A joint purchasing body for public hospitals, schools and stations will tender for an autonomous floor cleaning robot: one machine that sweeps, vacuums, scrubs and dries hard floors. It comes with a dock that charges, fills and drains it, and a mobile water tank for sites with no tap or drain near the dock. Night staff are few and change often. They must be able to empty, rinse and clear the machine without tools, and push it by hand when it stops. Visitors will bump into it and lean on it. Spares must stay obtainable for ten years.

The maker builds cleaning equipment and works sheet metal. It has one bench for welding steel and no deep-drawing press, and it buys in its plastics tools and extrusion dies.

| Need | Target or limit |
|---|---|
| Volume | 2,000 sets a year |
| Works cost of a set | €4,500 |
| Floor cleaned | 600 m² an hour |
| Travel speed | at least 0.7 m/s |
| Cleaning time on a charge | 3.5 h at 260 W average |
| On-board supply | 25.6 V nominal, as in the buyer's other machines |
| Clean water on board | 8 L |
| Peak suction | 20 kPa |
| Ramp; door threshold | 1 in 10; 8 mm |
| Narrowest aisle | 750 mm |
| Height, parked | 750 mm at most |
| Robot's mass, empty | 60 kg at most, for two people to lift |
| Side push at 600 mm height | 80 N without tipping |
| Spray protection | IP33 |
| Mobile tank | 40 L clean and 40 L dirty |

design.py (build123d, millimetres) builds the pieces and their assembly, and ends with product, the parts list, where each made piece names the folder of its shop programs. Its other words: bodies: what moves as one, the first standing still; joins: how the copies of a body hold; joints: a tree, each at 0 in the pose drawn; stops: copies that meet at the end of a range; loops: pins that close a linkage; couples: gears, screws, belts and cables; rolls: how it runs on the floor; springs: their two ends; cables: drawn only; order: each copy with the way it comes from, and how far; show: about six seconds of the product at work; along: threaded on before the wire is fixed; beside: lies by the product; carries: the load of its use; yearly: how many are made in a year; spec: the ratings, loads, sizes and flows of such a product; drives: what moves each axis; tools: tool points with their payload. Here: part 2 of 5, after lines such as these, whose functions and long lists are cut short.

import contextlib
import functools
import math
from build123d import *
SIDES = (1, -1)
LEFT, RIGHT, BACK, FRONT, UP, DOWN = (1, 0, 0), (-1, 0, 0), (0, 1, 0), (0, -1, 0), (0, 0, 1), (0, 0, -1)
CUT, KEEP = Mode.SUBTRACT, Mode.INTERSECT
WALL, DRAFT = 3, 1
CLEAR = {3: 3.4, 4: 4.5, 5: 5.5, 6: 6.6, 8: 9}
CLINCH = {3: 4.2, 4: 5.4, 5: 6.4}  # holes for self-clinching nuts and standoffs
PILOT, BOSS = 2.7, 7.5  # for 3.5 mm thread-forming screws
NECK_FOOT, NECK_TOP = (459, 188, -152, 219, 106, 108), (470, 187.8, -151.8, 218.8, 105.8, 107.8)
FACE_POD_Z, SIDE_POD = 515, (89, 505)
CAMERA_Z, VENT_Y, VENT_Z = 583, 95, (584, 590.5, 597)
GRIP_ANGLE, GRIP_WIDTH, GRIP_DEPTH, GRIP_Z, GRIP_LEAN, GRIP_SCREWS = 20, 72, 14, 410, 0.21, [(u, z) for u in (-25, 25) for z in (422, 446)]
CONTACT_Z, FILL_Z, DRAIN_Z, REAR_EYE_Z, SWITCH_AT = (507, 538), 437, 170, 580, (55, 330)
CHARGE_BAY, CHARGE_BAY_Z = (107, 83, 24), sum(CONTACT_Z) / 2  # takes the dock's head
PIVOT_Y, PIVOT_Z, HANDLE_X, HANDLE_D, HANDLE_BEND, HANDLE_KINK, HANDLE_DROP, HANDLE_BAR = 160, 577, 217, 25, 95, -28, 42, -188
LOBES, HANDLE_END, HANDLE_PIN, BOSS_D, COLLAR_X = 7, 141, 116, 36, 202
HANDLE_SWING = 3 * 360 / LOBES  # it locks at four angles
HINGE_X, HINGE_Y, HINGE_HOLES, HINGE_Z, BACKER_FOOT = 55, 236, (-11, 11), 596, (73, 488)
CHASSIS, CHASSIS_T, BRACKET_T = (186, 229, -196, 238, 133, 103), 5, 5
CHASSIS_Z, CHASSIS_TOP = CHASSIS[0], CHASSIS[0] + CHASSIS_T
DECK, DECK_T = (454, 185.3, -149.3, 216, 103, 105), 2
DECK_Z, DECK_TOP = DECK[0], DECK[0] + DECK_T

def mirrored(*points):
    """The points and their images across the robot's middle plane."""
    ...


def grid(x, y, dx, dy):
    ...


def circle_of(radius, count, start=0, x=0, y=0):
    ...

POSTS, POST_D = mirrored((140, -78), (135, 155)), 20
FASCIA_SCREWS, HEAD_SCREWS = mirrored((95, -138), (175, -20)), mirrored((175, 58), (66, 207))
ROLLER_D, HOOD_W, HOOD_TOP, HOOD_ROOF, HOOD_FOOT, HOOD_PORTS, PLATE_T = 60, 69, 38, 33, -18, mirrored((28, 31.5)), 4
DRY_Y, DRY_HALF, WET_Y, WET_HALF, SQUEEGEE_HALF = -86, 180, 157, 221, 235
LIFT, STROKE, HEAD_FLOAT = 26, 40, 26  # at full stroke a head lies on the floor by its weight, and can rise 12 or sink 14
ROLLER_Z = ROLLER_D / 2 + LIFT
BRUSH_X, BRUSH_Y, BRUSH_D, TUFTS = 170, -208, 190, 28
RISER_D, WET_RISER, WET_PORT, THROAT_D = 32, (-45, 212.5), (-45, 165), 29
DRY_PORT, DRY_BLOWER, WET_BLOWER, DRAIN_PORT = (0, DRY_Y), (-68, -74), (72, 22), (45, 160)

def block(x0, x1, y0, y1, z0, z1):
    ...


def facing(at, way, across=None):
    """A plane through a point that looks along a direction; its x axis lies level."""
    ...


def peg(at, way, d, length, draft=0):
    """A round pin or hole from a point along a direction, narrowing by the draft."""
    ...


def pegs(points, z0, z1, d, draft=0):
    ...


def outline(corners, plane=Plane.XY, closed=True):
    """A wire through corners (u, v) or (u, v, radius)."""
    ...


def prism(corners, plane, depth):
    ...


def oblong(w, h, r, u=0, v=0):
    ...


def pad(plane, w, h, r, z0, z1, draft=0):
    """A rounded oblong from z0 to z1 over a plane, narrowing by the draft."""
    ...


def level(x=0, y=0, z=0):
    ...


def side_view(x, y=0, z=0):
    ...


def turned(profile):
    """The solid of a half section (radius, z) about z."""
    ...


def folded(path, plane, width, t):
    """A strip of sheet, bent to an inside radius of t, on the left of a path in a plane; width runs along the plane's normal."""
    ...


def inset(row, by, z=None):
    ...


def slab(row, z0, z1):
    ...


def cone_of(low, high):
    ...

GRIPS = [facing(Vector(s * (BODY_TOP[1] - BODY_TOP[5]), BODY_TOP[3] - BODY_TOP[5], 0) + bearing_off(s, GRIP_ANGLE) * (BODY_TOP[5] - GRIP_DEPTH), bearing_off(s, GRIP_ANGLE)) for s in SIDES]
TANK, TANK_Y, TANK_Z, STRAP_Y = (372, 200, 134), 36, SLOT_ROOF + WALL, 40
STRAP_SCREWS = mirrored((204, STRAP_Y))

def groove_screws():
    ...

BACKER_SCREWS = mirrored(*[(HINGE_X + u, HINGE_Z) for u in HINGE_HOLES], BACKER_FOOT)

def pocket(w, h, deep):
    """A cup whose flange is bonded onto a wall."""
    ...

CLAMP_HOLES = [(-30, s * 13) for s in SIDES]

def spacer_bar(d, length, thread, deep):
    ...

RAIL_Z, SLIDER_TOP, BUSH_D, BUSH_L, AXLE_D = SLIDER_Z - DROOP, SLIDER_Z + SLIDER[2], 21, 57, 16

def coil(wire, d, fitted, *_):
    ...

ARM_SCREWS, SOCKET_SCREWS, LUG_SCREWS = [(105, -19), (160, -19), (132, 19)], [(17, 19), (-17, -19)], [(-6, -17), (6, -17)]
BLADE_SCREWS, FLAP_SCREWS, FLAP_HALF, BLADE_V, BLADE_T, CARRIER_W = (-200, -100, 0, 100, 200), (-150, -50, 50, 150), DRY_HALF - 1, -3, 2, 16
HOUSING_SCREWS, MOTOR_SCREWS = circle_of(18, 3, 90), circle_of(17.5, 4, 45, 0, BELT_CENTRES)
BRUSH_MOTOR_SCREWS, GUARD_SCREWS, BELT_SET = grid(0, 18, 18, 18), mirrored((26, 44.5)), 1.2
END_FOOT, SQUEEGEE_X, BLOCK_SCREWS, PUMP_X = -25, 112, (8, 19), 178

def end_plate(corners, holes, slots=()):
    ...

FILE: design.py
def make_idler_plate():
    return end_plate(oblong(HOOD_W, HOOD_TOP - END_FOOT, 3, 0, (HOOD_TOP + END_FOOT) / 2), [(CLEAR[4], [(0, 0)])])


HOUSING_L, SHAFT_TAIL, DOG_L, DOG_PIN, PLUG_PIN = 24, 14, 19, 9.9, 5
CORE_GAP, STUB_COLLAR, STUB_L, STUB_D = 3, 1.5, 10.5, 7.96  # a roller has 1.6 of end float, more than hood, core and plugs scatter, and slips off its stub by hand
BEARING_SEAT, JOURNAL, PLUG_SEAT, SEAT_DEPTH = 22.02, 8.01, 21.92, 7.05  # for a 608 bearing: H7 with retaining compound, m5, and a grip in acetal


def make_bearing_housing():
    """For two 608 bearings; it reaches into the roller's core."""
    seat = BEARING_SEAT / 2
    with BuildPart() as housing:
        add(turned([(11.3, 0), (22, 0), (22, 3), (13.5, 3), (13.5, HOUSING_L - 0.5), (13, HOUSING_L), (11.3, HOUSING_L), (seat, HOUSING_L - 0.3), (seat, HOUSING_L - 7), (9.5, HOUSING_L - 7),
                    (9.5, SEAT_DEPTH), (seat, SEAT_DEPTH), (seat, 0.3)]))
        add(pegs(HOUSING_SCREWS, 0, 3, CLEAR[3]), mode=CUT)
    return housing.part


def make_drive_shaft():
    """Its cross pin drives the plug in the roller's core."""
    end = HOUSING_L + DOG_L
    with BuildPart() as shaft:
        add(turned([(0, -SHAFT_TAIL), (3.5, -SHAFT_TAIL), (4, 0.5 - SHAFT_TAIL), (4, 0), (JOURNAL / 2, 0.5), (JOURNAL / 2, HOUSING_L), (6, HOUSING_L), (6, end - 1), (5, end), (0, end)]))
        add([peg((-7, 0, HOUSING_L + DOG_PIN), LEFT, 4, 14), block(-4, 4, 3.5, 5, -6, -1)], mode=CUT)  # the flat takes the pulley's set screw
    return shaft.part


def make_idler_stub():
    with BuildPart() as stub:
        add(turned([(2, 0), (6, 0), (6, STUB_COLLAR), (STUB_D / 2, STUB_COLLAR), (STUB_D / 2, STUB_L - 0.5), (STUB_D / 2 - 0.5, STUB_L), (2, STUB_L)]))
    return stub.part


def plug_places(half):
    """Where the driven plug and the idler plug begin, along a core."""
    return HOUSING_L - PLATE_T - 1 - half, half - CORE_GAP - 20


def roller_core(half):
    with BuildPart() as core:
        with BuildSketch(Plane.XY.offset(CORE_GAP - half)):
            Circle(16)
            Circle(14.5, mode=CUT)
        extrude(amount=2 * (half - CORE_GAP))
        add([peg((0, 16, z + PLUG_PIN), FRONT, 2.98, 3) for z in plug_places(half)], mode=CUT)
    return core.part


def make_sweep_core():
    return roller_core(DRY_HALF)


def make_scrub_core():
    return roller_core(WET_HALF)


def make_core_plug(machined=True):
    """One side has a slot for the drive pin, the other the seat of a 608 bearing."""
    with BuildPart() as plug:
        add(turned([(11.6, 0), (14, 0), (14.4, 1), (14.55, 7), (14.55, 13), (14.4, 19), (14, 20), (11.4, 20), (10.75, 19.3), (10.65, 13), (9.5, 13), (9.5, 12.3), (6.1, 12.3), (6.1, 10), (11.4, 10)]))
        add([pad(level(s * 9.4, k * 3.1), 5.4, 2, 0, 10, 3) for s in SIDES for k in SIDES])
        if machined:
            add([peg((0, 15, PLUG_PIN), FRONT, 3, 5), peg((0, 0, 20), DOWN, PLUG_SEAT, 7)], mode=CUT)
    return plug.part


ROD_L, ROD_THREAD = CHASSIS_Z - RAIL_Z, 13  # the same rod guides wheels and heads


def make_guide_rod():
    with BuildPart() as rod:
        add(spacer_bar(11.96, ROD_L, 5, ROD_THREAD))
        chamfer([edge for edge in rod.edges().filter_by(GeomType.CIRCLE) if edge.radius > 5], 0.5)
    return rod.part


LUG_EYE, SHOULDER_D = 38, 6


def make_lift_lug():
    """Hangs a hood on an actuator's rod; the slot lets the hood float on the floor."""
    with BuildPart() as lug:
        add(folded([(-25, 0), (-3.5, 0), (-3.5, LUG_EYE + 9)], Plane.YZ.offset(-12), 24, 2))
        add(pegs(LUG_SCREWS, 0, 2, CLEAR[4]), mode=CUT)
        with BuildSketch(facing((0, 0, LUG_EYE - HEAD_FLOAT / 2), FRONT)):
            SlotOverall(HEAD_FLOAT + SHOULDER_D, SHOULDER_D + 0.3, rotation=90)
        extrude(amount=8, mode=CUT)
    return lug.part


def make_brush_arm():
    reach = BRUSH_Y - DRY_Y
    with BuildPart() as arm:
        with BuildSketch():
            add(Face(outline([(96, 27, 4), (96, -34, 10), (BRUSH_X - 17, reach + 30, 20), (BRUSH_X - 15, reach - 4, 8), (BRUSH_X + 15, reach - 4, 8), (BRUSH_X + 17, reach + 50, 20), (DRY_HALF - 8, -34, 20), (DRY_HALF - 8, 27, 4)])))
            with Locations(*ARM_SCREWS):
                Circle(CLEAR[4] / 2, mode=CUT)
            with Locations(*[(BRUSH_X + x, reach + y) for x, y in BRUSH_MOTOR_SCREWS]):
                Circle(CLEAR[3] / 2, mode=CUT)
        extrude(amount=3)
    return arm.part


SOCKET_D, DRY_SOCKET_H, WET_SOCKET_TOP = 38, 58, 152


def socket_tube(at, z0, z1):
    """The tube in which a riser slides, and its bore."""
    return peg((*at, z1), DOWN, SOCKET_D, z1 - z0, -0.5), peg((*at, z1), DOWN, RISER_D + 1.8, z1 - z0 - WALL, 0.5)


def make_dry_socket():
    tube, bore = socket_tube((0, 0), 0, DRY_SOCKET_H)
    with BuildPart() as socket:
        add([pad(level(), 45, 50, 5, 0, WALL), tube])
        add([bore, *pegs([(0, 0)], 0, WALL, THROAT_D), *pegs(SOCKET_SCREWS, 0, WALL, CLEAR[4])], mode=CUT)
    return socket.part


def make_wiper():
    """A rubber cap on a socket, whose lip runs on the riser."""
    with BuildPart() as cap:
        add(turned([(SOCKET_D / 2 - 0.5, -8), (21.5, -8), (21.5, 2.5, 1), (RISER_D / 2 + 1, 2.5), (RISER_D / 2 - 0.35, 1.2), (RISER_D / 2 - 0.35, 0), (SOCKET_D / 2 - 0.5, 0)]))
    return cap.part


SQUEEGEE_DROP, SQUEEGEE_TRAVEL, STRIP_T, SQUEEGEE_FRONT = 4, 8, 3, WET_Y + HOOD_W / 2 + 0.5  # the blades hang under the roller, and rise on springs of their own
CARRIER_Y, CARRIER_FOOT, CARRIER_TOP, BLADE_LINE = SQUEEGEE_FRONT + STRIP_T + BLADE_T + CARRIER_W / 2, LIFT + 15, LIFT + 35, LIFT + 24
# The carrier with its blades slides out of a rail, sideways by the left door, once one thumb screw is out. Rail and socket stay on the hood's pins and on the riser.
CARRIER_HEAD, TRACK_W, TRACK_ROOF, TRACK_TOP, TRACK_PLAY = 21, 25, CARRIER_TOP + WALL, CARRIER_TOP + 2 * WALL, 0.3
TRACK_SCREWS, SQUEEGEE_LOCK, SQUEEGEE_PORT, SOCKET_T = [(x, CARRIER_Y) for x in (-128, -78, -12, 128)], (215, CARRIER_Y), (24, 10, 4), 3.5
FRONT_EDGE, NOTCHES, NOTCH, END_SEAL_T = LIFT - SQUEEGEE_DROP + 2, range(-216, 217, 24), (3, 5), 3  # the front blade only touches the floor, and all air and water come in by its notches
HEAD_SPRING = (1, 16, CHASSIS_Z - BUSH_L - ROLLER_Z - HOOD_TOP, 106, 13)
HOOD_Z, SQUEEGEE_PINS, GUIDE_BLOCK = ROLLER_Z + HOOD_TOP, mirrored((SQUEEGEE_X, CARRIER_Y)), (20, 52, 25)
SQUEEGEE_SPRING = (0.6, 8.5, 20, 30, 7)  # with its weight, 16 N on the blades
SPRING_FLOOR = HOOD_Z - SQUEEGEE_SPRING[2]


def squeegee_port(z0, z1):
    return pad(level(WET_RISER[0], CARRIER_Y), *SQUEEGEE_PORT, z0, z1)


def make_squeegee_carrier(drilled=True):
    """A channel between the two blades, which leads the water to the port. Its head runs in the rail, and the floor presses it against the rail's roof; its pull tab is also its stop."""
    middle, length = level(0, CARRIER_Y), 2 * SQUEEGEE_HALF
    ribs = [pad(level(x + s * 5, CARRIER_Y), 2, 14, 0, CARRIER_TOP, BLADE_LINE - 4, 0.5) for x in BLADE_SCREWS for s in SIDES]
    head = [(s * SQUEEGEE_HALF + (s > 0) * WALL, CARRIER_Y + k * CARRIER_HEAD / 2, 0 if s > 0 else 4) for s, k in ((1, -1), (1, 1), (-1, 1), (-1, -1))]
    with BuildPart() as carrier:
        add([pad(middle, length, CARRIER_W, 2, CARRIER_TOP, CARRIER_FOOT, 0.5), prism(head, level(z=CARRIER_TOP), WALL)])
        add(pad(level(SQUEEGEE_HALF + WALL / 2, CARRIER_Y), WALL, CARRIER_HEAD, 0, TRACK_ROOF, TRACK_ROOF + 12, DRAFT))
        add(pad(middle, length - 5, CARRIER_W - 5, 1, CARRIER_FOOT, CARRIER_TOP, 0.5).cut(*ribs, pad(level(*SQUEEGEE_LOCK), 10, 14, 0, CARRIER_TOP, TRACK_ROOF - 12, 0.5)), mode=CUT)
        add([squeegee_port(CARRIER_TOP - 1, TRACK_ROOF), *pegs([SQUEEGEE_LOCK], TRACK_ROOF, TRACK_ROOF - 10, 5)], mode=CUT)
        if drilled:
            add([peg((x, CARRIER_Y + 10, BLADE_LINE), FRONT, CLEAR[3], 20) for x in BLADE_SCREWS], mode=CUT)
    return carrier.part


def track_section():
    """Across the rail, from the middle of its top."""
    lip, ledge, side = CARRIER_W / 2 + TRACK_PLAY + 0.1, -2 * WALL - TRACK_PLAY, CARRIER_HEAD / 2 + TRACK_PLAY
    half = [(TRACK_W / 2, 0), (TRACK_W / 2, ledge - 2), (lip, ledge - 2), (lip, ledge), (side, ledge), (side, -WALL)]
    return [(s * y, z) for s in SIDES for y, z in half[::s]][::-1]


def make_squeegee_rail():
    with BuildPart() as rail:
        with BuildSketch(side_view(-SQUEEGEE_HALF, CARRIER_Y, TRACK_TOP)):
            Polygon(*track_section(), align=None)
        extrude(amount=2 * SQUEEGEE_HALF, dir=LEFT)
        add([squeegee_port(TRACK_ROOF, TRACK_TOP), *pegs(TRACK_SCREWS, TRACK_ROOF, TRACK_TOP, 3), *pegs([SQUEEGEE_LOCK], TRACK_ROOF, TRACK_TOP, CLEAR[4])], mode=CUT)
    return rail.part


def make_squeegee_socket(drilled=True):
    """Screwed on the rail, it slides on the riser and has a cup for each spring, over a threaded insert."""
    tube, bore = socket_tube(WET_RISER, TRACK_TOP, WET_SOCKET_TOP)
    with BuildPart() as socket:
        add([pad(level(0, CARRIER_Y), 2 * TRACK_SCREWS[-1][0] + 14, CARRIER_HEAD, 3, TRACK_TOP, TRACK_TOP + SOCKET_T, DRAFT), tube])
        add(pegs(SQUEEGEE_PINS, TRACK_TOP, HOOD_Z - SQUEEGEE_TRAVEL, 14, DRAFT))
        add(pegs(SQUEEGEE_PINS, HOOD_Z, SPRING_FLOOR, 9.6, 0.5) + pegs(SQUEEGEE_PINS, SPRING_FLOOR, TRACK_TOP, 5.6, DRAFT), mode=CUT)
        add([bore, squeegee_port(TRACK_TOP, TRACK_TOP + SOCKET_T), *pegs(TRACK_SCREWS, TRACK_TOP, TRACK_TOP + SOCKET_T, CLEAR[3], -DRAFT)], mode=CUT)
        if drilled:
            add(pegs(SQUEEGEE_PINS, SPRING_FLOOR, TRACK_TOP, 6), mode=CUT)
    return socket.part


def make_end_seal():
    """Shuts one end of the channel down to the floor; its tongue is bonded to the carrier's end wall."""
    low = FRONT_EDGE - CARRIER_FOOT
    with BuildPart() as seal:
        with BuildSketch():
            add(Face(outline([(s * x, y, r) for s in SIDES for x, y, r in [(CARRIER_W / 2, low, 0.5), (CARRIER_W / 2, 0, 0), (4.5, 0, 0), (4.5, 14, 1)][::s]])))
        extrude(amount=END_SEAL_T)
    return seal.part


def make_head_spring():
    return coil(*HEAD_SPRING)


def make_squeegee_spring():
    return coil(*SQUEEGEE_SPRING)


def make_guide_block():
    """Stands on the wet hood and overhangs the squeegee, whose pin has play to lean with the floor. Its origin lies over the roller's axis."""
    w, length, high = GUIDE_BLOCK
    pin = CARRIER_Y - WET_Y
    with BuildPart() as guide:
        add(block(-w / 2, w / 2, pin + 7 - length, pin + 7, 0, high))
        add(pegs([(0, pin)], 0, high, SHOULDER_D + 0.5) + pegs([(0, u) for u in BLOCK_SCREWS], 0, high, CLEAR[4]), mode=CUT)
    return guide.part


def blade_strip(z0, z1, notches=(), half=SQUEEGEE_HALF, holes=BLADE_SCREWS, t=BLADE_T, d=CLEAR[3], line=BLADE_LINE):
    """x runs along a hood, y up from the line of its screws."""
    with BuildPart() as strip:
        with BuildSketch():
            add(Face(outline(oblong(2 * half, z1 - z0, 2, 0, (z0 + z1) / 2 - line))))
            with Locations(*[(x, 0) for x in holes]):
                Circle(d / 2, mode=CUT)
            if notches:
                with Locations(*[(x, z0 - line) for x in notches]):
                    SlotOverall(2 * NOTCH[1], NOTCH[0], rotation=90, mode=CUT)
        extrude(amount=t)
    return strip.part


def make_front_blade():
    return blade_strip(FRONT_EDGE, CARRIER_TOP - 3, NOTCHES)


def make_rear_blade():
    return blade_strip(LIFT - SQUEEGEE_DROP, CARRIER_TOP - 3)


def make_blade_clamp():
    return blade_strip(CARRIER_FOOT + 2, CARRIER_TOP - 4)


def make_blade_nut_strip():
    return blade_strip(CARRIER_FOOT + 2, CARRIER_TOP - 4, t=STRIP_T, d=3)


def make_pickup_flap():
    """Shuts the gap behind the sweeping roller, so that the dirt stays in the air stream."""
    return blade_strip(LIFT, LIFT + 35, (), FLAP_HALF, FLAP_SCREWS, line=ROLLER_Z + BLADE_V)


def make_front_lip():
    """Its ends narrow the air's way and clear the side brushes. Between them, where the brushes deliver, the mouth stands open as high as the hood's wall, so litter reaches the roller untouched."""
    mouth, ends, top = (LIFT + up - ROLLER_Z - BLADE_V for up in (ROLLER_D / 2 + HOOD_FOOT, 7, 35))
    with BuildPart() as lip:
        with BuildSketch():
            add(Face(outline([(s * x, y, 2) for s in SIDES for x, y in [(122, mouth), (128, ends), (FLAP_HALF, ends), (FLAP_HALF, top)][::s]])))
            with Locations(*[(x, 0) for x in FLAP_SCREWS]):
                Circle(CLEAR[3] / 2, mode=CUT)
        extrude(amount=BLADE_T)
    return lip.part


def make_flap_clamp():
    """Two of them hold the flap, and two the lip, with room between them for the caster."""
    return blade_strip(LIFT + 19, LIFT + 35, (), 60, FLAP_SCREWS[1:3], 3, line=ROLLER_Z + BLADE_V)


DRIP_JET, DRIP_HOLES, DRIP_ENDS = 0.8, range(-192, 193, 48), (-WET_HALF - PLATE_T - 9, WET_HALF + PLATE_T)


def make_drip_bar():
    with BuildPart() as bar:
        add(turned(oblong(1, DRIP_ENDS[1] - DRIP_ENDS[0], 0, 2.5, sum(DRIP_ENDS) / 2)))
        add([peg((0, 0, x), FRONT, DRIP_JET, 4) for x in DRIP_HOLES], mode=CUT)
    return bar.part


RISER_FOOT, RISER_TOP, JOG_START, JOG_ANGLE, JOG_RADIUS = 102, DECK_TOP + 4, 205, 25, 96
JOG_STRAIGHT = (WET_RISER[1] - WET_PORT[1] - 2 * JOG_RADIUS * (1 - math.cos(math.radians(JOG_ANGLE)))) / math.sin(math.radians(JOG_ANGLE))
JOG_RISE = 2 * JOG_RADIUS * math.sin(math.radians(JOG_ANGLE)) + JOG_STRAIGHT * math.cos(math.radians(JOG_ANGLE))


def make_dry_riser():
    with BuildPart() as pipe:
        with BuildSketch():
            Circle(RISER_D / 2)
            Circle(RISER_D / 2 - 1.5, mode=CUT)
        extrude(amount=RISER_TOP - RISER_FOOT)
    return pipe.part


def bent_tube(points, radius, d, wall):
    with BuildPart() as tube:
        with BuildLine() as path:
            FilletPolyline(*points, radius=radius)
        with BuildSketch(facing(points[0], Vector(points[1]) - Vector(points[0]))):
            Circle(d / 2)
            Circle(d / 2 - wall, mode=CUT)
        sweep(path=path.line)
    return tube.part


def make_wet_riser():
    lead = JOG_RADIUS * math.tan(math.radians(JOG_ANGLE / 2))
    return bent_tube([(*WET_RISER, RISER_FOOT), (*WET_RISER, JOG_START + lead), (*WET_PORT, JOG_START + JOG_RISE - lead), (*WET_PORT, RISER_TOP)], JOG_RADIUS, RISER_D, 1.5)


CLAMP_T, CLAMP_EAR, CLAMP_PINCH = 8, 12, -28


def make_riser_clamp(drilled=True):
    """A slit collar under the chassis, which holds a riser at its height."""
    with BuildPart() as clamp:
        with BuildSketch():
            add(Face(outline([(22, 22, 14), (-38, 22, 5), (-38, -22, 5), (-CLAMP_EAR, -22, 2), (-CLAMP_EAR, -34, 1), (CLAMP_EAR, -34, 1), (CLAMP_EAR, -22, 2), (22, -18, 10)])))
            Circle(RISER_D / 2 + 0.02, mode=CUT)
            Rectangle(6, 40, align=(Align.CENTER, Align.MAX), mode=CUT)
            with Locations(*CLAMP_HOLES):
                Circle(CLEAR[4] / 2, mode=CUT)
        extrude(amount=CLAMP_T)
        if drilled:
            add([peg((0, CLAMP_PINCH, CLAMP_T / 2), way, d, CLAMP_EAR) for way, d in ((RIGHT, CLEAR[4]), (LEFT, 4))], mode=CUT)
    return clamp.part


# ---- Tanks, upper deck and what hangs on it
TANK_WALL, TANK_FILL, TANK_OVERFLOW, TANK_OUTLET, TANK_SENSOR, FILLER_AT, FILLER_D = 3.5, (-96, 76), (-100, 110), (112, 100), (-140, 100), (0, -15), 32
TANK_HOLES = [(TANK_FILL, 20), (TANK_OVERFLOW, 20), (TANK_SENSOR, 16), (FILLER_AT, FILLER_D + 6)]  # in its top


def clean_tank_body(less=0):
    body = Solid.make_box(*(v - 2 * less for v in TANK), Plane((less - TANK[0] / 2, TANK_Y - TANK[1] / 2 + less, TANK_Z + less)))
    return body.fillet(10 - less, body.edges())


def make_clean_tank():
    top = TANK_Z + TANK[2]
    with BuildPart() as tank:
        add(clean_tank_body())
        add(clean_tank_body(TANK_WALL), mode=CUT)
        add([peg((*at, top), DOWN, d, 5) for at, d in TANK_HOLES] + pegs([TANK_OUTLET], TANK_Z, TANK_Z + 5, 16), mode=CUT)
    return tank.part

def make_tank_strap():
    half, top, foot = TANK[0] / 2, TANK_Z + TANK[2], TANK_Z + 12
    with BuildPart() as strap:
        add(folded([(-half - 26, foot), (-half, foot), (-half, top), (half, top), (half, foot), (half + 26, foot)], Plane.XZ.offset(-STRAP_Y - 12), 24, 1.5))
        add(pegs(STRAP_SCREWS, foot, foot + 2, CLEAR[4]), mode=CUT)
    return strap.part


PORTS = [DRY_PORT, WET_PORT, DRY_BLOWER, WET_BLOWER]
BLOWER_SCREWS = circle_of(35, 3, 90)
COMPUTER_AT, PANEL_Y, BOARD, BOARD_Z = (-75, 65), -122, (190, 110), 330
COMPUTER_SCREWS, PANEL_SCREWS, CAMERA_FEET = grid(*COMPUTER_AT, 75, 75), mirrored((35, -134), (75, -134)), mirrored((20, -115))
PIVOT_FEET, DECK_WAYS = mirrored((135, 125)), [*mirrored((128, -50), (122, -104)), (90, 200)]
FUSE_BLOCKS, FUSE_SPAN = {"Fuse holder": (158, -60), "Motor fuses": (-158, -60)}, 44  # under the lid, beside the dust box
FUSE_SCREWS = [(x, y + s * FUSE_SPAN / 2) for x, y in FUSE_BLOCKS.values() for s in SIDES]
BOARD_HOLES = [(x, y) for x in (-89, 0, 89) for y in (-49, 49)]
SPEAKER_Z, TAB_IN = 415, 2.6  # the deck's tabs lie against the inside of the neck ring
BLOWER_HOLES = [(x + u, y + v) for x, y in (DRY_BLOWER, WET_BLOWER) for u, v in BLOWER_SCREWS]
SOCKETS = {**{name: (x, -44) for name, x in (("Contactor", -79), ("Wheel driver", -58), ("Scrub motor", -46), ("Sweep motor", -36), ("Drain valve", -25), ("Right brush", -14), ("Left brush", 11), ("Dry lift", 23),
                                             ("Feed pump", 45), ("Sonars and lasers", 56), ("Main switch", 74))},
           "Computer": (-85, 30), "Dry blower": (-86, -8), "Wet blower": (86, -10), "Wet lift": (86, 8), "Drop sensors": (86, -28), "Lid": (-54, 44), "Level probe": (-24, 44), "Level sensor": (-12, 44), "Battery": (70, 44)}


def make_upper_deck():
    tabs = [(seat, Plane((*tuple(seat.origin)[:2], 0), x_dir=seat.z_dir, z_dir=-seat.x_dir)) for seat in groove_screws()]
    with BuildPart() as deck:
        add(slab(DECK, DECK_Z, DECK_TOP))
        add([pad(plane, GRIP_WIDTH + 14, 1000, 0, -4.5, 30) for plane in GRIPS] + [block(s * 145, s * 200, 180, 220, DECK_Z, DECK_TOP) for s in SIDES], mode=CUT)
        add([prism(oblong(30, 30, 0, 3, DECK_Z), plane.offset(-10), 20) for _, plane in tabs], mode=CUT)
        add([folded([(-14, DECK_Z), (-TAB_IN, DECK_Z), (-TAB_IN, NECK_TOP[0] - 0.5)], plane.offset(-7), 14, DECK_T) for _, plane in tabs])
        add([peg(seat.origin, -seat.z_dir, CLINCH[3], 6) for seat, _ in tabs], mode=CUT)
        for d, points in ((CLINCH[4], FASCIA_SCREWS + HEAD_SCREWS + CAMERA_FEET + FUSE_SCREWS), (CLINCH[5], PIVOT_FEET), (CLEAR[4], BLOWER_HOLES + COMPUTER_SCREWS + PANEL_SCREWS), (CLEAR[6], POSTS),
                          (40, PORTS), (FILLER_D + 1, [FILLER_AT]), (16.2, [DRAIN_PORT]), (20, DECK_WAYS)):
            add(pegs(points, DECK_Z, DECK_TOP, d), mode=CUT)
    return deck.part


SEAL_H, BLOWER_DROP, BLOWER_PAD_T = 9, 8, 9
BOX_FLOOR = DECK_TOP + SEAL_H


def make_port_seal():
    """Sits in the deck, grips a riser or a blower's inlet, and carries a box, whose collar squeezes its rim."""
    with BuildPart() as seal:
        add(turned([(RISER_D / 2 + 0.8, -7), (19, -7), (20.45, -5), (20.45, 0), (23.5, 0), (23.5, SEAL_H, 1), (14.5, SEAL_H), (14.5, 4), (RISER_D / 2 - 0.55, 4), (RISER_D / 2 - 0.55, -5)]))
    return seal.part


def make_blower_pad():
    """Three sleeves set its squeeze."""
    with BuildPart() as rubber:
        with BuildSketch():
            Circle(44)
            Circle(21, mode=CUT)
            with Locations(*BLOWER_SCREWS):
                Circle(3, mode=CUT)
        extrude(amount=BLOWER_PAD_T)
    return rubber.part


def board_seat(out=0):
    return facing((0, PANEL_Y - out, BOARD_Z), FRONT)


def make_board_panel():
    with BuildPart() as panel:
        add(folded([(PANEL_Y + 2, BOARD_Z - 62), (PANEL_Y + 2, DECK_Z), (PANEL_Y - 20, DECK_Z)], Plane.YZ.offset(-98), 196, 2))
        add(pegs(PANEL_SCREWS, DECK_Z - 2, DECK_Z, CLINCH[4]) + [block(s * 86, s * 99, PANEL_Y - 8, PANEL_Y - 21, DECK_Z - 2, DECK_Z) for s in SIDES], mode=CUT)
        add([peg(board_seat().from_local_coords(point), BACK, CLINCH[3], 2) for point in BOARD_HOLES] + [peg((s * 27, PANEL_Y, SPEAKER_Z), BACK, CLINCH[3], 2) for s in SIDES], mode=CUT)
    return panel.part


def circuit_board(size, holes):
    with BuildPart() as board:
        with BuildSketch():
            Rectangle(*size)
            with Locations(*holes):
                Circle(1.6, mode=CUT)
        extrude(amount=1.6)
    return board.part


def make_controller_board():
    return circuit_board(BOARD, BOARD_HOLES)


CAMERA_BACK = -129


def make_camera_bracket():
    with BuildPart() as bracket:
        add(folded([(CAMERA_BACK + 19, DECK_TOP), (CAMERA_BACK, DECK_TOP), (CAMERA_BACK, CAMERA_Z + 10)][::-1], Plane.YZ.offset(-30), 60, 2))
        add(pegs(CAMERA_FEET, DECK_TOP, DECK_TOP + 2, CLEAR[4]) + [peg((s * 22.5, CAMERA_BACK, CAMERA_Z), BACK, CLEAR[3], 2) for s in SIDES], mode=CUT)
        add(pad(facing((0, CAMERA_BACK, FACE_POD_Z), BACK), 30, 70, 6, 0, 2), mode=CUT)
    return bracket.part


DIRTY_TANK, DUST_BOX = (609, 146.5, -30, 196, 14, 70), (598, 114, -122, -35, 14, 14)  # their rims
GASKET, SQUEEZE = (3.5, 3), 0.5
SEAT_Z, SEAT_T, FLOAT_Z, FLOAT_RISE, FLOAT_PAD_T = 600, 2, 562, 16, 2
FLOAT_R, FLOAT_ROOF, FLOAT_WEIGHT = 44, 1.6, (38, 78, 2)
FLOAT_TOP = SEAT_Z - FLOAT_RISE - FLOAT_PAD_T
WET_PIPES, DRY_PIPES = [(WET_PORT, 597), (WET_BLOWER, SEAT_Z)], [(DRY_PORT, 562), (DRY_BLOWER, 478)]
LEVEL_SENSOR = (121, 577)  # y, z: it reports the dirty tank full at 6.2 litres, as the float begins to rise


def at_floor(rim, by=0, z=BOX_FLOOR):
    return inset(rim, by + (rim[0] - z) * math.tan(math.radians(DRAFT)), z)


def box_middle(rim, x=0):
    return level(x, (rim[2] + rim[3]) / 2)


def suction_box(rim, pipes):
    """An open box with finger ledges, standpipes (place, top) over the deck's seals, and a collar round each seal."""
    with BuildPart() as box:
        add([cone_of(at_floor(rim), rim), pad(box_middle(rim), 2 * rim[1] + 24, 40, 5, rim[0] - WALL, rim[0])])
        add(cone_of(at_floor(rim, WALL, BOX_FLOOR + WALL), inset(rim, WALL)), mode=CUT)
        for at, top in pipes:
            add([peg((*at, BOX_FLOOR), UP, 34.5, top - BOX_FLOOR, 0.5), peg((*at, BOX_FLOOR), DOWN, 51, 5, DRAFT) - peg((*at, BOX_FLOOR), DOWN, 45, 5, -5)])
            add(peg((*at, BOX_FLOOR), UP, 29, top - BOX_FLOOR, 0.5), mode=CUT)
    return box.part


def tank_baffles():
    """They still the water, and carry walls and lid against the suction."""
    rim, middle = DIRTY_TANK, box_middle(DIRTY_TANK).origin
    under_lip = cone_of(inset(rim, -5, rim[0] - 9), inset(rim, -5)) - cone_of(inset(rim, 10, rim[0] - 9), inset(rim, 10.2))
    ribs = [pad(Plane(middle + Vector(way) * 102, x_dir=way, z_dir=UP), 160, 1.6, 0, rim[0], BOX_FLOOR + 1, -0.5) for way in (LEFT, RIGHT, FRONT, BACK)]
    return [(rib & cone_of(at_floor(rim, 1.5), inset(rim, 1.5))) - under_lip for rib in ribs]


def make_dirty_tank():
    with BuildPart() as tank:
        add([suction_box(DIRTY_TANK, WET_PIPES), *tank_baffles()])
        add([pad(level(WET_BLOWER[0] + s * 18, WET_BLOWER[1]), 6, 3, 0, BOX_FLOOR + WALL, FLOAT_Z, 0.5) for s in SIDES])  # the float rests on these ribs
        add(pegs([DRAIN_PORT], BOX_FLOOR, BOX_FLOOR + 8, 29, DRAFT))
        add(pegs([DRAIN_PORT], BOX_FLOOR, BOX_FLOOR + 8, 24), mode=CUT)
    return tank.part


def make_dust_box():
    return suction_box(DUST_BOX, DRY_PIPES)


def box_lid(rim):
    """A plate with a thumb tab, and a lip that squeezes a gasket against the inside of the box."""
    z, lip = rim[0], WALL + GASKET[0] - SQUEEZE
    with BuildPart() as lid:
        add([slab(rim, z, z + WALL), pad(box_middle(rim, rim[1]), 38, 22, 5, z, z + WALL)])
        add(cone_of(inset(rim, lip, z), inset(rim, lip + 0.1, z - 7)) - cone_of(inset(rim, lip + 2, z), inset(rim, lip + 1.9, z - 7)))
    return lid.part


def make_dirty_tank_lid():
    """The air reaches the blower's pipe only from below, between a ring on the lid and the float's seat."""
    z = DIRTY_TANK[0]
    with BuildPart() as lid:
        add([box_lid(DIRTY_TANK), *pegs([WET_BLOWER], z, SEAT_Z, 70.4, DRAFT)])
        add(pegs([WET_BLOWER], SEAT_Z, z, 66, DRAFT), mode=CUT)
    return lid.part


def make_dust_box_lid():
    return box_lid(DUST_BOX)


def box_gasket(rim):
    with BuildPart() as gasket:
        add(slab(inset(rim, WALL - SQUEEZE), -GASKET[1], 0) - slab(inset(rim, WALL - SQUEEZE + GASKET[0]), -GASKET[1], 0))
    return gasket.part


def make_dirty_tank_gasket():
    return box_gasket(DIRTY_TANK)


def make_dust_box_gasket():
    return box_gasket(DUST_BOX)


def make_float():
    """A bell round the air pipe. A full tank lifts its pad against the seat and the lid's ring, which shuts the air way and the gap round the pipe alike."""
    high = FLOAT_TOP - FLOAT_Z
    with BuildPart() as bell:
        add(turned([(16.7, 0), (18.2, 0), (18.4, high - FLOAT_ROOF), (FLOAT_R - 1.7, high - FLOAT_ROOF), (FLOAT_R - 1.5, 0), (FLOAT_R, 0), (FLOAT_R - 0.2, high, 1), (16.9, high)]))
    return bell.part


def washer(bore, outside, t):
    with BuildPart() as ring:
        with BuildSketch():
            Circle(outside / 2)
            Circle(bore / 2, mode=CUT)
        extrude(amount=t)
    return ring.part


def make_float_weight():
    """Bonded under the bell's roof. With it the float weighs 0.77 N, fifteen times what the air lifts at rest, and swims 15 deep."""
    return washer(*FLOAT_WEIGHT)


def make_float_pad():
    return washer(36, 73, FLOAT_PAD_T)


def make_float_seat():
    """Solvent welded on the air pipe, over the float."""
    return washer(26.7, 44, SEAT_T)


FILL_HOLE, FILL_L = 34, 42


def make_fill_port():
    """A rubber funnel, bonded into the rear shell from outside with its hose on; it finds the dock's nozzle from 10 to any side, and grips it."""
    neck = FILL_HOLE / 2 - 0.1
    with BuildPart() as port:
        add(turned([(15, 2), (20, 2), (20, 0), (neck, 0), (neck, -3), (11, -14), (9, -FILL_L), (5.8, -FILL_L), (5.6, -29), (4.5, -29), (4.5, -26), (7, -26), (7.2, -11)]))
    return port.part


# ---- Handle
PIVOT_PLATE, KNUCKLE_X, KNUCKLE_L, JOURNAL_L, STOP_R, STOP_D = 150, COLLAR_X + 0.5, 31, 6, 7.7, 5
FRICTION_RING, RING_GAP = (32, 2), 1.5  # a dry O-ring, squeezed between boss and knuckle, keeps the unlocked handle from falling
BOSS_L = KNUCKLE_X - RING_GAP - PIVOT_PLATE - BRACKET_T
BOSS_SCREWS = circle_of(13, 3, 180)


def pivot_seat(side, x):
    """The handle's axis, looking outward, with x toward the stop pin."""
    turn = math.radians(-HANDLE_SWING / 2)
    return Plane((side * x, PIVOT_Y, PIVOT_Z), x_dir=(0, math.cos(turn), math.sin(turn)), z_dir=(side, 0, 0))


def pivot_bracket(side):
    """Ties a handle pivot to a rear post."""
    path = [(side * (PIVOT_PLATE - 26), DECK_TOP), (side * (PIVOT_PLATE + BRACKET_T), DECK_TOP), (side * (PIVOT_PLATE + BRACKET_T), PIVOT_Z + 25)]
    with BuildPart() as bracket:
        add(folded(path[::side], Plane.XZ.offset(-200), 100, BRACKET_T))
        add(prism([(109, 450), (167, 450), (167, 500), (PIVOT_Y + 19, PIVOT_Z - 20), (PIVOT_Y + 19, PIVOT_Z + 19, 16), (109, PIVOT_Z + 19, 16)], Plane.YZ.offset(-200), 400), mode=KEEP)
        add(pegs(PIVOT_FEET, DECK_TOP, DECK_TOP + BRACKET_T, CLEAR[5]) + pegs(POSTS, DECK_TOP, DECK_TOP + BRACKET_T, CLEAR[6]), mode=CUT)
        add([peg(pivot_seat(side, PIVOT_PLATE).from_local_coords(point), (side, 0, 0), CLEAR[5], BRACKET_T) for point in BOSS_SCREWS], mode=CUT)
        if side > 0:
            add(peg((PIVOT_PLATE, *LEVEL_SENSOR), LEFT, 12, BRACKET_T), mode=CUT)
    return bracket.part


def make_left_pivot_bracket():
    return pivot_bracket(1)


def make_right_pivot_bracket():
    return pivot_bracket(-1)


# Each orange cap is a push button. It presses a lobed slider out of the knuckle into the boss, which frees the handle
LOBE_R, LOBE_D, LOCK_T, LOCK_TRAVEL, LOCK_SPRING = 11, 6, 11, 6, (0.9, 10, 20.9, 30, 7)
KNUCKLE_SEAT = BOSS_L + RING_GAP  # where the knuckle and the slider begin, along the boss
SPIGOT_END, POCKET_FLOOR, SPRING_SEAT = KNUCKLE_SEAT + JOURNAL_L - 0.1, KNUCKLE_SEAT - LOCK_TRAVEL, KNUCKLE_SEAT - LOCK_SPRING[2]


def lobed(z0, z1, more=0, turn=0, draft=0):
    """A pocket for the slider."""
    return pegs([(0, 0)], z0, z1, 2 * LOBE_R + 0.2 + more, draft) + pegs(circle_of(LOBE_R, LOBES, turn), z0, z1, LOBE_D + more, draft)


def make_pivot_boss():
    """Carries a knuckle on its spigot, and the slider in its pocket."""
    r = BOSS_D / 2
    with BuildPart() as boss:
        add(turned([(0, 0), (r, 0), (r, BOSS_L - 0.5), (r - 0.5, BOSS_L), (15.95, BOSS_L), (15.95, SPIGOT_END - 0.5), (15.45, SPIGOT_END), (0, SPIGOT_END)]))
        add(lobed(POCKET_FLOOR, SPIGOT_END) + pegs([(0, 0)], SPRING_SEAT, SPIGOT_END, LOCK_SPRING[1] + 1), mode=CUT)
        add(pegs([(0, 0)], SPRING_SEAT, SPRING_SEAT - 8, 5) + pegs([(0, 0)], SPRING_SEAT, SPRING_SEAT - 10, 4.2), mode=CUT)
        add(pegs(BOSS_SCREWS, 0, 13, 5) + pegs(BOSS_SCREWS, 0, 15, 4.2), mode=CUT)
    return boss.part


def make_lock_slider(reamed=True):
    with BuildPart() as slider:
        with BuildSketch() as section:
            Circle(LOBE_R - 0.1)
            with PolarLocations(LOBE_R, LOBES):
                Circle(LOBE_D / 2 - 0.1)
            fillet([vertex for vertex in section.vertices() if Vector(vertex).length < LOBE_R], 0.4)
            Circle(SHOULDER_D / 2 + 0.15, mode=CUT)
            with Locations((STOP_R, 0)):
                Circle(STOP_D / 2 - (0.01 if reamed else 0.1), mode=CUT)
        extrude(amount=LOCK_T)
    return slider.part


def make_lock_spring():
    return coil(*LOCK_SPRING)


KNUCKLE_MID, KNUCKLE_WEB, SOCKET_MOUTH = HANDLE_X - KNUCKLE_X, (LOCK_T, LOCK_T + 3), 103


def knuckle_slot():
    """The way of the button's pin through the web; its ends are the handle's stops."""
    end, rims = math.radians(HANDLE_SWING / 2), []
    for z, half in ((KNUCKLE_WEB[0], STOP_D / 2 + 0.3), (KNUCKLE_WEB[1], STOP_D / 2 + 0.2)):
        spot = lambda r, a: Vector(r * math.cos(a), r * math.sin(a), z)
        arc = lambda s: Edge.make_three_point_arc(*(spot(STOP_R + s * half, a * s) for a in (-end, 0, end)))
        cap = lambda s: Edge.make_three_point_arc(spot(STOP_R + s * half, s * end), spot(STOP_R, s * end) + Vector(-math.sin(end), s * math.cos(end)) * (half - 0.15), spot(STOP_R - s * half, s * end))
        rims.append(Wire([arc(1), cap(1), arc(-1), cap(-1)]))
    return Solid.make_loft(rims, True)


def make_knuckle(machined=True):
    """z runs outward along the pivot; the tube's socket points to -x."""
    mouth, depth = (SOCKET_MOUTH - PIVOT_Y, 0, KNUCKLE_MID), HANDLE_END - SOCKET_MOUTH
    with BuildPart() as knuckle:
        add(turned([(0, 0), (19.3, 0, 1), (19.8, KNUCKLE_MID), (19.3, KNUCKLE_L, 2), (0, KNUCKLE_L)]))
        add(peg(mouth, LEFT, 30.5, 45) & block(-70, 0, -20, 20, 0.2, KNUCKLE_L))
        add(block(19, 19.9, -2, 2, KNUCKLE_MID - 1.5, KNUCKLE_MID + 1.5))  # land where the gate is trimmed
        add([peg((0, 0, KNUCKLE_L), DOWN, 29.4, KNUCKLE_L - KNUCKLE_WEB[1], 1.5), peg((0, 0, 0), UP, 31.4, JOURNAL_L, 2), peg(mouth, LEFT, 24.4, depth, 1.5)], mode=CUT)
        add(lobed(JOURNAL_L, KNUCKLE_WEB[0], 0.25, 180, 1.5) + [peg((0, 0, KNUCKLE_WEB[0]), UP, SHOULDER_D + 0.5, 4, 1.5), knuckle_slot()], mode=CUT)
        if machined:
            add([peg((0, 0, 0), UP, 32, JOURNAL_L), peg(mouth, LEFT, HANDLE_D + 0.1, depth)], mode=CUT)
            add([peg((HANDLE_PIN - PIVOT_Y, 0, KNUCKLE_L), DOWN, 5, KNUCKLE_L)], mode=CUT)
    return knuckle.part


def make_pivot_cap():
    with BuildPart() as cap:
        add(turned([(0, 1.5), (12, 1.2), (14.2, 0.3), (14.25, -0.5), (14.05, -6.5), (12.6, -6.5), (12.3, -1.2), (0, -0.8)]))
        add(pegs([(STOP_R, 0)], -0.5, -7.5, 8, DRAFT))
        add(pegs([(STOP_R, 0)], -0.5, -7.5, STOP_D - 0.06), mode=CUT)
    return cap.part


HANDLE_LOW = PIVOT_Z - (HANDLE_KINK - HANDLE_BAR) * math.tan(math.radians(HANDLE_DROP))


def make_handle():
    leg = [(HANDLE_X, HANDLE_END, PIVOT_Z), (HANDLE_X, HANDLE_KINK, PIVOT_Z), (HANDLE_X, HANDLE_BAR, HANDLE_LOW)]
    with BuildPart() as handle:
        add(bent_tube(leg + [(-x, y, z) for x, y, z in leg[::-1]], HANDLE_BEND, HANDLE_D, 2))
        add(peg((-250, HANDLE_PIN, PIVOT_Z), LEFT, 5.2, 500), mode=CUT)
    return handle.part


def make_hinge_backer():
    """Lies inside the head's rear wall, and leads the hinges' moment down beside the charging bay."""
    x, foot = BACKER_FOOT[0], BACKER_FOOT[1] - HINGE_Z - 9
    with BuildPart() as backer:
        with BuildSketch():
            add(Face(outline([(s * u, v, 4) for s in SIDES for u, v in [(x + 9, 8), (x + 9, foot), (x - 9, foot), (x - 9, -8)][::s]])))
            with Locations(*[(u, z - HINGE_Z) for u, z in BACKER_SCREWS]):
                Circle(2, mode=CUT)
        extrude(amount=BRACKET_T)
    return backer.part


PIN_D, PIN_L, PIN_NECK = 8, 16, 2.05


def make_charge_contact():
    """A pin with a tapered nose, which enters a jaw of the dock. Its neck stands through the bay's floor, so the terminal is screwed metal to metal.."""
    r = PIN_D / 2
    with BuildPart() as pin:
        add(turned([(0, -PIN_NECK), (3.5, -PIN_NECK), (3.5, 0), (6.5, 0), (6.5, 1), (r, 1), (r, PIN_L - 4), (1.5, PIN_L), (0, PIN_L)]))
        add([peg((0, 0, -PIN_NECK), UP, 4, 8.5), peg((0, 0, -PIN_NECK), UP, 3.3, 10.5)], mode=CUT)
    return pin.part


# ---- Dock. Its origin lies on the floor under the middle of the tower's front.
DOCK_AT, DOCK_TURN = (-18, 850, 0), -4
BASE_HALF, BASE_FRONT, BASE_REAR, BASE_H, BASE_TRAY = 255, -405, 165, 25, 10
DOCK_RISE = 12  # of the robot's back, when it stands in the tray
TOWER_HALF, TOWER_D, TOWER_TOP = 158, 150, 650
TOWER_SCREWS, TOWER_SCREW_Y, TOP_SCREWS, FOOT_SCREWS = (52, 338, 626), 139, mirrored((110, 139)), mirrored((120, 30), (120, 125))
SPINE_X, SPINE_FLANGE = -32, 15
SPINE_FEET, SPINE_SCREWS = ([(SPINE_X + SPINE_FLANGE, v) for v in row] for row in ((30, 77, 125), (70, 250, 430, 610)))
SPINE_WAYS = [(40, 535), (118, 600), (118, 365)]  # y, z of its cable holes
DOCK_HEAD, DOCK_HEAD_Z, DOCK_FACE, COLLAR, DOCK_STOP = (96, 72), CHARGE_BAY_Z + DOCK_RISE, -56, -69, (-10, 50)
DOCK_HEAD_L, DOCK_PORT, DOCK_GRIP, LABEL_AT = 31, (66, 42, 20.5, 44), (99, 37, 26), (-10, 613)
HEAD_MOUNTS, MOUNT_L, HEAD_GAP = grid(0, 0, 66, 44), 10, 1.5  # rubber mounts let the head give 4 mm each way
HEAD_PINS, DOCK_LAMP, DOCK_CONTACTS = mirrored((36, 0)), (20, 78), [z + DOCK_RISE for z in CONTACT_Z]
HATCH, HATCH_AT, DOCK_GRIP_AT, FLAP, FLAP_AT = (100, 176), (76, 121), (70, 585), (100, 104), (76, 298)
VENTS = [(27 + 12 * i + 6 * (k % 2), 396 + 8 * k) for k in range(10) for i in range(8)]
# Mains and electronics lie on the -x side of the spine, all water on the other.
CHARGER_AT, DOCK_BOARD_AT, FAN_AT, GLAND_AT = (-92, 470), (-93, 305), (-92, 190), (-92, 70)
DOCK_PUMPS, UNIONS = [(40, 330), (112, 330)], [(60, 70), (125, 70)]  # drain, fill
DOCK_BOARD, DOCK_BOARD_HOLES = (104, 90), grid(0, 0, 94, 80)
DOCK_SOCKETS = {"Charger": (-37, -37), "Fill": (-17, -37), "Drain": (1, -37), "Fan": (19, -37), "Stop button": (-45, 8), "Enable": (46, -28), "Lamp": (46, -12)}
LEAN = math.tan(math.radians(DRAFT))


def base_body(less=0):
    """The ramp and its tray, or the room under them."""
    edge = (0, BASE_HALF - less, BASE_FRONT + less, BASE_REAR - less, 6 - less, 70 - less)
    ramp = [(BASE_FRONT - 5, -10), (BASE_FRONT - 5, 0.4 - less), (BASE_FRONT + 20, 4.6 - less, 100), (-20, BASE_H - less, 300), (200, BASE_H - less), (200, -10)]
    tray = lambda z, more: (z, 222 + more + less, -600, -28 + more + less, 5, 55 + more + less)
    floor = [(-700, 40), (-700, BASE_TRAY + 3 - less), (-215, BASE_TRAY + 3 - less), (-165, BASE_TRAY - less), (-120, BASE_TRAY - less), (-75, BASE_TRAY + 2 - less), (0, BASE_TRAY + 2 - less), (0, 40)]
    across = lambda path: prism(path, Plane.YZ.offset(-300), 600)
    plate = cone_of(inset(edge, -1, -30), inset(edge, 1, 30)) & across(ramp)
    if not less:
        plate = plate.fillet(3, [line for line in plate.edges() if line.bounding_box().min.Z > 0 and abs(line.center().X) + (line.center().Y > BASE_REAR - 2) > 0.5])
    return (plate & block(-300, 300, -500, 300, 0, 40)) - (cone_of(tray(0, -4), tray(35, 10)) & across(floor))


def make_dock_base():
    ribs = [pad(level(x, -110), 1.7, 600, 0, 0, 26, -0.5) for x in (-184, -92, SPINE_X + SPINE_FLANGE, 92, 184)] + [pad(level(0, y), 600, 1.7, 0, 0, 26, -0.5) for y in range(-320, 101, 60) if y != 100]
    with BuildPart() as base:
        add(base_body())
        add(base_body(WALL).cut(*ribs, *pegs(FOOT_SCREWS + SPINE_FEET, BASE_H, 10, BOSS + 1, DRAFT)), mode=CUT)
        add(pegs(FOOT_SCREWS + SPINE_FEET, BASE_H, 10, PILOT), mode=CUT)
    return base.part


def tower_side(side, y, z, out=0):
    """The plane of a side wall, at a place on it."""
    way = Vector(side, -LEAN, 0).normalized()
    return facing(Vector(side * (TOWER_HALF + y * LEAN), y, z) + way * out, way)


def tower_body(less=0):
    half, rear = TOWER_HALF - less, TOWER_D + bool(less)
    body = prism([(half, less, 18 - less), (half + rear * LEAN, rear), (-half - rear * LEAN, rear), (-half, less, 18 - less)], level(z=BASE_H - less), 700)
    body = body & prism([(-1, 0), (200, 0), (200, TOWER_TOP - less + 200 * LEAN), (-1, TOWER_TOP - less)], Plane.YZ.offset(-200), 400)
    body = body.fillet(6 - less, [edge for edge in body.faces().sort_by(Axis.Z)[-1].edges() if edge.center().Y < TOWER_D - 1])
    eight = lambda y, w, z0, z1, nick, low, high: outline([(s * x, z, r) for s in SIDES for x, z, r in [(low, z0, 12), (w, z0 + high, 70), (w, z1 - nick, 12), (w - nick, z1, 12)][::s]], Plane.XZ.offset(-y))
    shrink = less * 0.5
    boss = Solid.make_loft([eight(less, 100 - shrink, 404 + shrink, 582 - shrink, 22, 52 - shrink / 2, 78), eight(DOCK_FACE + less, 66 - shrink, 430 + shrink, 573 - shrink, 13, 30 - shrink / 2, 52)], True)
    body = body.fuse(boss.fillet(5 - less, boss.faces().sort_by(Axis.Y)[0].edges())).clean().solid()
    return body.fillet(6 + less, body.faces().filter_by(Axis.Y).sort_by(SortBy.AREA)[-2].inner_wires()[0].edges())


def dock_front(y, z):
    return facing((0, y, z), FRONT)


def make_dock_tower(drilled=True):
    head, port = dock_front(DOCK_FACE, DOCK_HEAD_Z), dock_front(0, DRAIN_Z + DOCK_RISE)
    through = lambda plane, point, d: peg(plane.from_local_coords((*point, 1)), BACK, d, WALL + 2)
    square = lambda s, at: facing((s * (TOWER_HALF + at[0] * LEAN), *at), (s, 0, 0))
    with BuildPart() as tower:
        add(tower_body())
        add(tower_body(WALL), mode=CUT)
        add([pad(head, 22, 52, 8, 1, -WALL - 1), *[through(head, point, CLEAR[3]) for point in HEAD_MOUNTS]], mode=CUT)
        add(through(port, (0, 0), 20.2), mode=CUT)
        for s in SIDES:
            add([peg((s * (TOWER_HALF + 6), y, z), (-s, 0, 0), 4, 12) for y, z in VENTS] + [peg((s * (TOWER_HALF + 6), TOWER_SCREW_Y, z), (-s, 0, 0), CLEAR[3], 12) for z in TOWER_SCREWS], mode=CUT)
            add(pad(square(s, DOCK_GRIP_AT), DOCK_GRIP[0] + 1, DOCK_GRIP[1] + 1, 3, -6, 4), mode=CUT)
        add([pad(square(1, HATCH_AT), HATCH[0] - 7, HATCH[1] - 7, 2, -6, 4), pad(tower_side(1, *HATCH_AT), *HATCH, 3, -1.5, 1)], mode=CUT)
        add(pad(tower_side(1, *FLAP_AT), *FLAP, 3, -0.5, 1) - pad(tower_side(1, *FLAP_AT), FLAP[0] - 2, FLAP[1] - 2, 2, -1, 2), mode=CUT)  # flap
        add(prism([(26, 247), (42, 247), (26, 265)], Plane.YZ.offset(TOWER_HALF - 9), 15), mode=CUT)
        if drilled:
            add(pegs([DOCK_STOP], TOWER_TOP + 5, TOWER_TOP - 5, 22.3) + pegs([DOCK_LAMP], TOWER_TOP + 5, TOWER_TOP - 5, 5) + [through(dock_front(DOCK_FACE, FILL_Z + DOCK_RISE), (0, 0), 12)], mode=CUT)
            add(pegs(TOP_SCREWS, TOWER_TOP + 5, TOWER_TOP - 5, CLEAR[3]), mode=CUT)
    return tower.part


FRAME_T, FRAME_HALF, FRAME_TOP, EARTH_AT = 2, TOWER_HALF - WALL + 2.2, TOWER_TOP - WALL + 2.2, (-125, 115)


def dock_back(x, z):
    """The inside of the dock's back plate."""
    return facing((x, TOWER_D - FRAME_T, z), FRONT)


CHARGER_SCREWS, DOCK_PUMP_SCREWS, FAN_SCREWS = grid(0, 0, 80, 150), grid(0, 0, 44, 60), grid(0, 0, 71.5, 71.5)


def make_dock_frame():
    """The tower's back and foot."""
    through = lambda at, points, d: [peg(dock_back(*at).from_local_coords(point), BACK, d, FRAME_T) for point in points]
    with BuildPart() as frame:
        add(folded([(FRAME_HALF, TOWER_D - 20), (FRAME_HALF, TOWER_D), (-FRAME_HALF, TOWER_D), (-FRAME_HALF, TOWER_D - 20)], level(z=BASE_H + 8), TOWER_TOP - BASE_H - 17, FRAME_T))
        add(folded([(12, BASE_H), (TOWER_D, BASE_H), (TOWER_D, FRAME_TOP), (TOWER_D - 20, FRAME_TOP)], Plane.YZ.offset(-148), 296, FRAME_T))
        add([peg((s * (TOWER_HALF + 6), TOWER_SCREW_Y, z), (-s, 0, 0), CLINCH[3], 12) for s in SIDES for z in TOWER_SCREWS] + pegs(TOP_SCREWS, FRAME_TOP, FRAME_TOP - FRAME_T, CLINCH[3]), mode=CUT)
        add(pegs(FOOT_SCREWS + SPINE_FEET, BASE_H, BASE_H + FRAME_T, CLEAR[4]) + through((0, 0), SPINE_SCREWS, CLEAR[4]), mode=CUT)
        add(through(CHARGER_AT, CHARGER_SCREWS, CLEAR[4]) + [hole for at in DOCK_PUMPS for hole in through(at, DOCK_PUMP_SCREWS, CLEAR[4])], mode=CUT)
        add(through(FAN_AT, FAN_SCREWS, CLEAR[4]) + through(FAN_AT, [(0, 0), *circle_of(14, 6), *circle_of(28, 12)], 9) + through(DOCK_BOARD_AT, DOCK_BOARD_HOLES, CLINCH[3]), mode=CUT)
        add(through((0, 0), [GLAND_AT, *UNIONS], 20) + through(EARTH_AT, [(0, 0)], CLEAR[4]), mode=CUT)
    return frame.part


def make_dock_spine():
    """Braces the tower's back against its foot, and walls the mains off from the water."""
    back, foot, top, edge = TOWER_D - FRAME_T, BASE_H + FRAME_T, TOWER_TOP - 8, SPINE_X + SPINE_FLANGE + 9
    front, nose = WALL + 1, DOCK_FACE + WALL + 3
    with BuildPart() as spine:
        add(prism([(front, foot + 8), (back - 8, foot + 8), (back - 8, top), (front, top, 6), (front, 576), (nose, 568), (nose, 436), (front, 410)], Plane.YZ.offset(SPINE_X), FRAME_T))
        add(folded([(edge, back), (SPINE_X, back), (SPINE_X, back - 10)], level(z=foot + 12), top - foot - 16, FRAME_T))
        add(folded([(SPINE_X, foot + 10), (SPINE_X, foot), (edge, foot)], Plane.XZ.offset(12 - back), back - 28, FRAME_T))
        add(pegs(SPINE_FEET, foot, foot + FRAME_T, CLEAR[4]) + [peg((x, back, z), FRONT, CLINCH[4], FRAME_T) for x, z in SPINE_SCREWS], mode=CUT)
        add([peg((SPINE_X, y, z), LEFT, 20, FRAME_T) for y, z in SPINE_WAYS], mode=CUT)
    return spine.part


def make_dock_board():
    return circuit_board(DOCK_BOARD, DOCK_BOARD_HOLES)


def screwed_cup(w, h, r, high, pins=()):
    """A cup that stands on z = 0, with bosses for any screws from behind."""
    with BuildPart() as cup:
        add(pad(level(), w, h, r, 0, high, DRAFT))
        fillet(cup.edges().group_by(Axis.Z)[-1], 3)
        add(pad(level(), w - 5, h - 5, r - 2.5, 0, high - 2.5, DRAFT), mode=CUT)
        for pin in pins:
            add(pegs([pin], 0, high - 1, BOSS - 0.5, -0.5))
            add(pegs([pin], 0, high - 2.5, PILOT + 0.1, 0.5), mode=CUT)
    return cup.part


def make_dock_head():
    with BuildPart() as head:
        add(screwed_cup(*DOCK_HEAD, 9, DOCK_HEAD_L, HEAD_PINS))
        add([pad(level(0, z - DOCK_HEAD_Z), 44, 20, 6, DOCK_HEAD_L - 5, DOCK_HEAD_L) for z in DOCK_CONTACTS], mode=CUT)
    return head.part


CARRIER_H, JAW_HOLES = DOCK_FACE - COLLAR - HEAD_GAP, [(u, z - DOCK_HEAD_Z, d) for z in DOCK_CONTACTS for u, d in ((-14, CLEAR[3]), (0, 7), (14, CLEAR[3]))]


def make_head_carrier():
    """The white collar behind the head; it carries head and jaws, and stands clear of the tower on four rubber mounts."""
    w, h = DOCK_HEAD[0] + 3, DOCK_HEAD[1] + 3
    with BuildPart() as carrier:
        add(pad(level(), w, h, 10, 0, CARRIER_H, DRAFT))
        add(pad(level(), w - 5, h - 5, 7.5, 0, MOUNT_L - HEAD_GAP, DRAFT), mode=CUT)
        add([peg((x, y, 0), UP, d, CARRIER_H) for x, y, d in JAW_HOLES] + pegs(HEAD_PINS, 0, CARRIER_H, 3.9) + pegs(HEAD_MOUNTS, 0, CARRIER_H, CLEAR[3]), mode=CUT)
    return carrier.part


PORT_FUNNEL = 10


def make_dock_port():
    """An oval rubber boot; its funnel leads the robot's drain spout, from 10 to either side, into a mouth that grips it."""
    w, h, r, length = DOCK_PORT
    with BuildPart() as port:
        add(pad(level(), w, h, r, 0, length, DRAFT))
        fillet(port.edges().group_by(Axis.Z)[-1], 2)
        add([pad(level(), w - 5, h - 5, r - 2.5, 0, length - PORT_FUNNEL - 2.5, DRAFT), pad(level(), w - 10, h - 10, r - 5, length, length - 2, 30), peg((0, 0, 0), UP, 19, length)], mode=CUT)
        add(Solid.make_loft([outline(oblong(36, 28, 13.5), level(z=length - 2)), outline(oblong(19.4, 19.4, 9.5), level(z=length - PORT_FUNNEL))], True), mode=CUT)
    return port.part


NOZZLE_TAIL, NOZZLE_THREAD = 36, 14


def make_dock_nozzle():
    """Its tail has a barb, and a land for the hose's clamp."""
    end = -NOZZLE_TAIL
    with BuildPart() as nozzle:
        add(turned([(3, end), (4.2, end), (5, end + 5), (5, end + 6), (4.5, end + 6), (4.5, end + 11), (5, end + 11), (5, -NOZZLE_THREAD), (6, 1 - NOZZLE_THREAD), (6, -2), (4.75, -2), (4.75, 0), (9.5, 0), (9.5, 3), (8, 4),
                    (7.5, 38), (5, 44), (3, 44)]))
    return nozzle.part


def make_dock_grip():
    return pocket(*DOCK_GRIP)


HATCH_HOOKS = [(0, s * (HATCH[1] / 2 - 4.6)) for s in SIDES]

def make_dock_hatch():
    """It snaps into the tower's side, and has a finger notch at each edge."""
    notches = [level(s * HATCH[0] / 2, 0) for s in SIDES]
    with BuildPart() as hatch:
        add(pad(level(), HATCH[0] - 1.4, HATCH[1] - 1.4, 2.5, -1.5, 0.5))
        add([pad(plane, 60, 60, 8, 0.5, 1.4) & block(-49, 49, -50, 50, 0, 3) for plane in notches])
        add([pad(plane, 48, 48, 4, -2, 3) for plane in notches], mode=CUT)
        for s, (_, y) in zip(SIDES, HATCH_HOOKS):
            add(prism([(y - s * 0.7, -1.5), (y + s, -1.5), (y + s, -3.1), (y + s * 1.6, -3.3), (y + s * 0.5, -7), (y - s * 0.5, -7)], Plane.YZ.offset(-8), 16))
    return hatch.part


# ---- Mobile tank. Its origin lies on the floor under its middle; the latches are on -y, the hoses on -x.
CART_AT, CART_TURN = (-790, 1735, 0), 70
CART, CART_CORNER, CART_FLOOR, CART_RIM, CART_SHOULDER, CART_TOP, CART_WALL = (300, 230), 78, 70, 478, 516, 556, 5
CART_LID_WALL, CART_PLATE, RIVET_HOLE, DIVIDER_T, CART_GASKET = 3.5, (470, 400, 3), 4.1, 10, (3, 2)  # the gasket is 3 thick and squeezed to 2
BAY, BAY_DEPTH, BAY_TOP, RACK_TOP, HOSE_Y, HOSE_D, HOSE_TOP = 250, 44, 454, 332, (-96, -32, 32, 96), 22, 424
LATCH_X, CART_HINGE_X, LEAF_HOLES, CART_WHEELS = 120, 120, grid(0, 0, 26, 32), grid(0, 0, 410, 356)  # hinges and wheels; with one chamber full it stands on a slope of 17 degrees
RECESS, RECESS_DEPTH, RECESS_TOP = 330, 9, 400  # the recesses run out at the bottom
LATCH_POCKET = (54, 1.5, -56, 28)  # no deeper than the tub's wall allows
BREATHER_Y, BREATHER_Z, BREATHER_D = (-60, 60), 462, 12  # one for each chamber, 29 above its 40 litres
LID_NOTCH, HOSE_OUT, HOSE_BEND, HOSE_LOW, COUPLING_D = (120, 25), 24, 66, 36, 28
BULKHEAD_D, BULKHEAD_L, BULKHEAD_BORE = 20, 12, 14  # the M20 x 1.5 stubs of the hose elbows and the drain cock, each with a lock nut inside the tub
COCK_AT = (268, 64, CART_FLOOR)  # in the floor of the dirty chamber


def cart_outline(z, less=0):
    less += (CART_RIM - z) * LEAN
    a, b, c = CART[0] - less, CART[1] - less, CART_CORNER - 0.586 * less
    return outline([(x, y, 50 - less) for x, y in ((a, c - b), (a, b - c), (a - c, b), (c - a, b), (-a, b - c), (-a, c - b), (c - a, -b), (a - c, -b))], level(z=z))
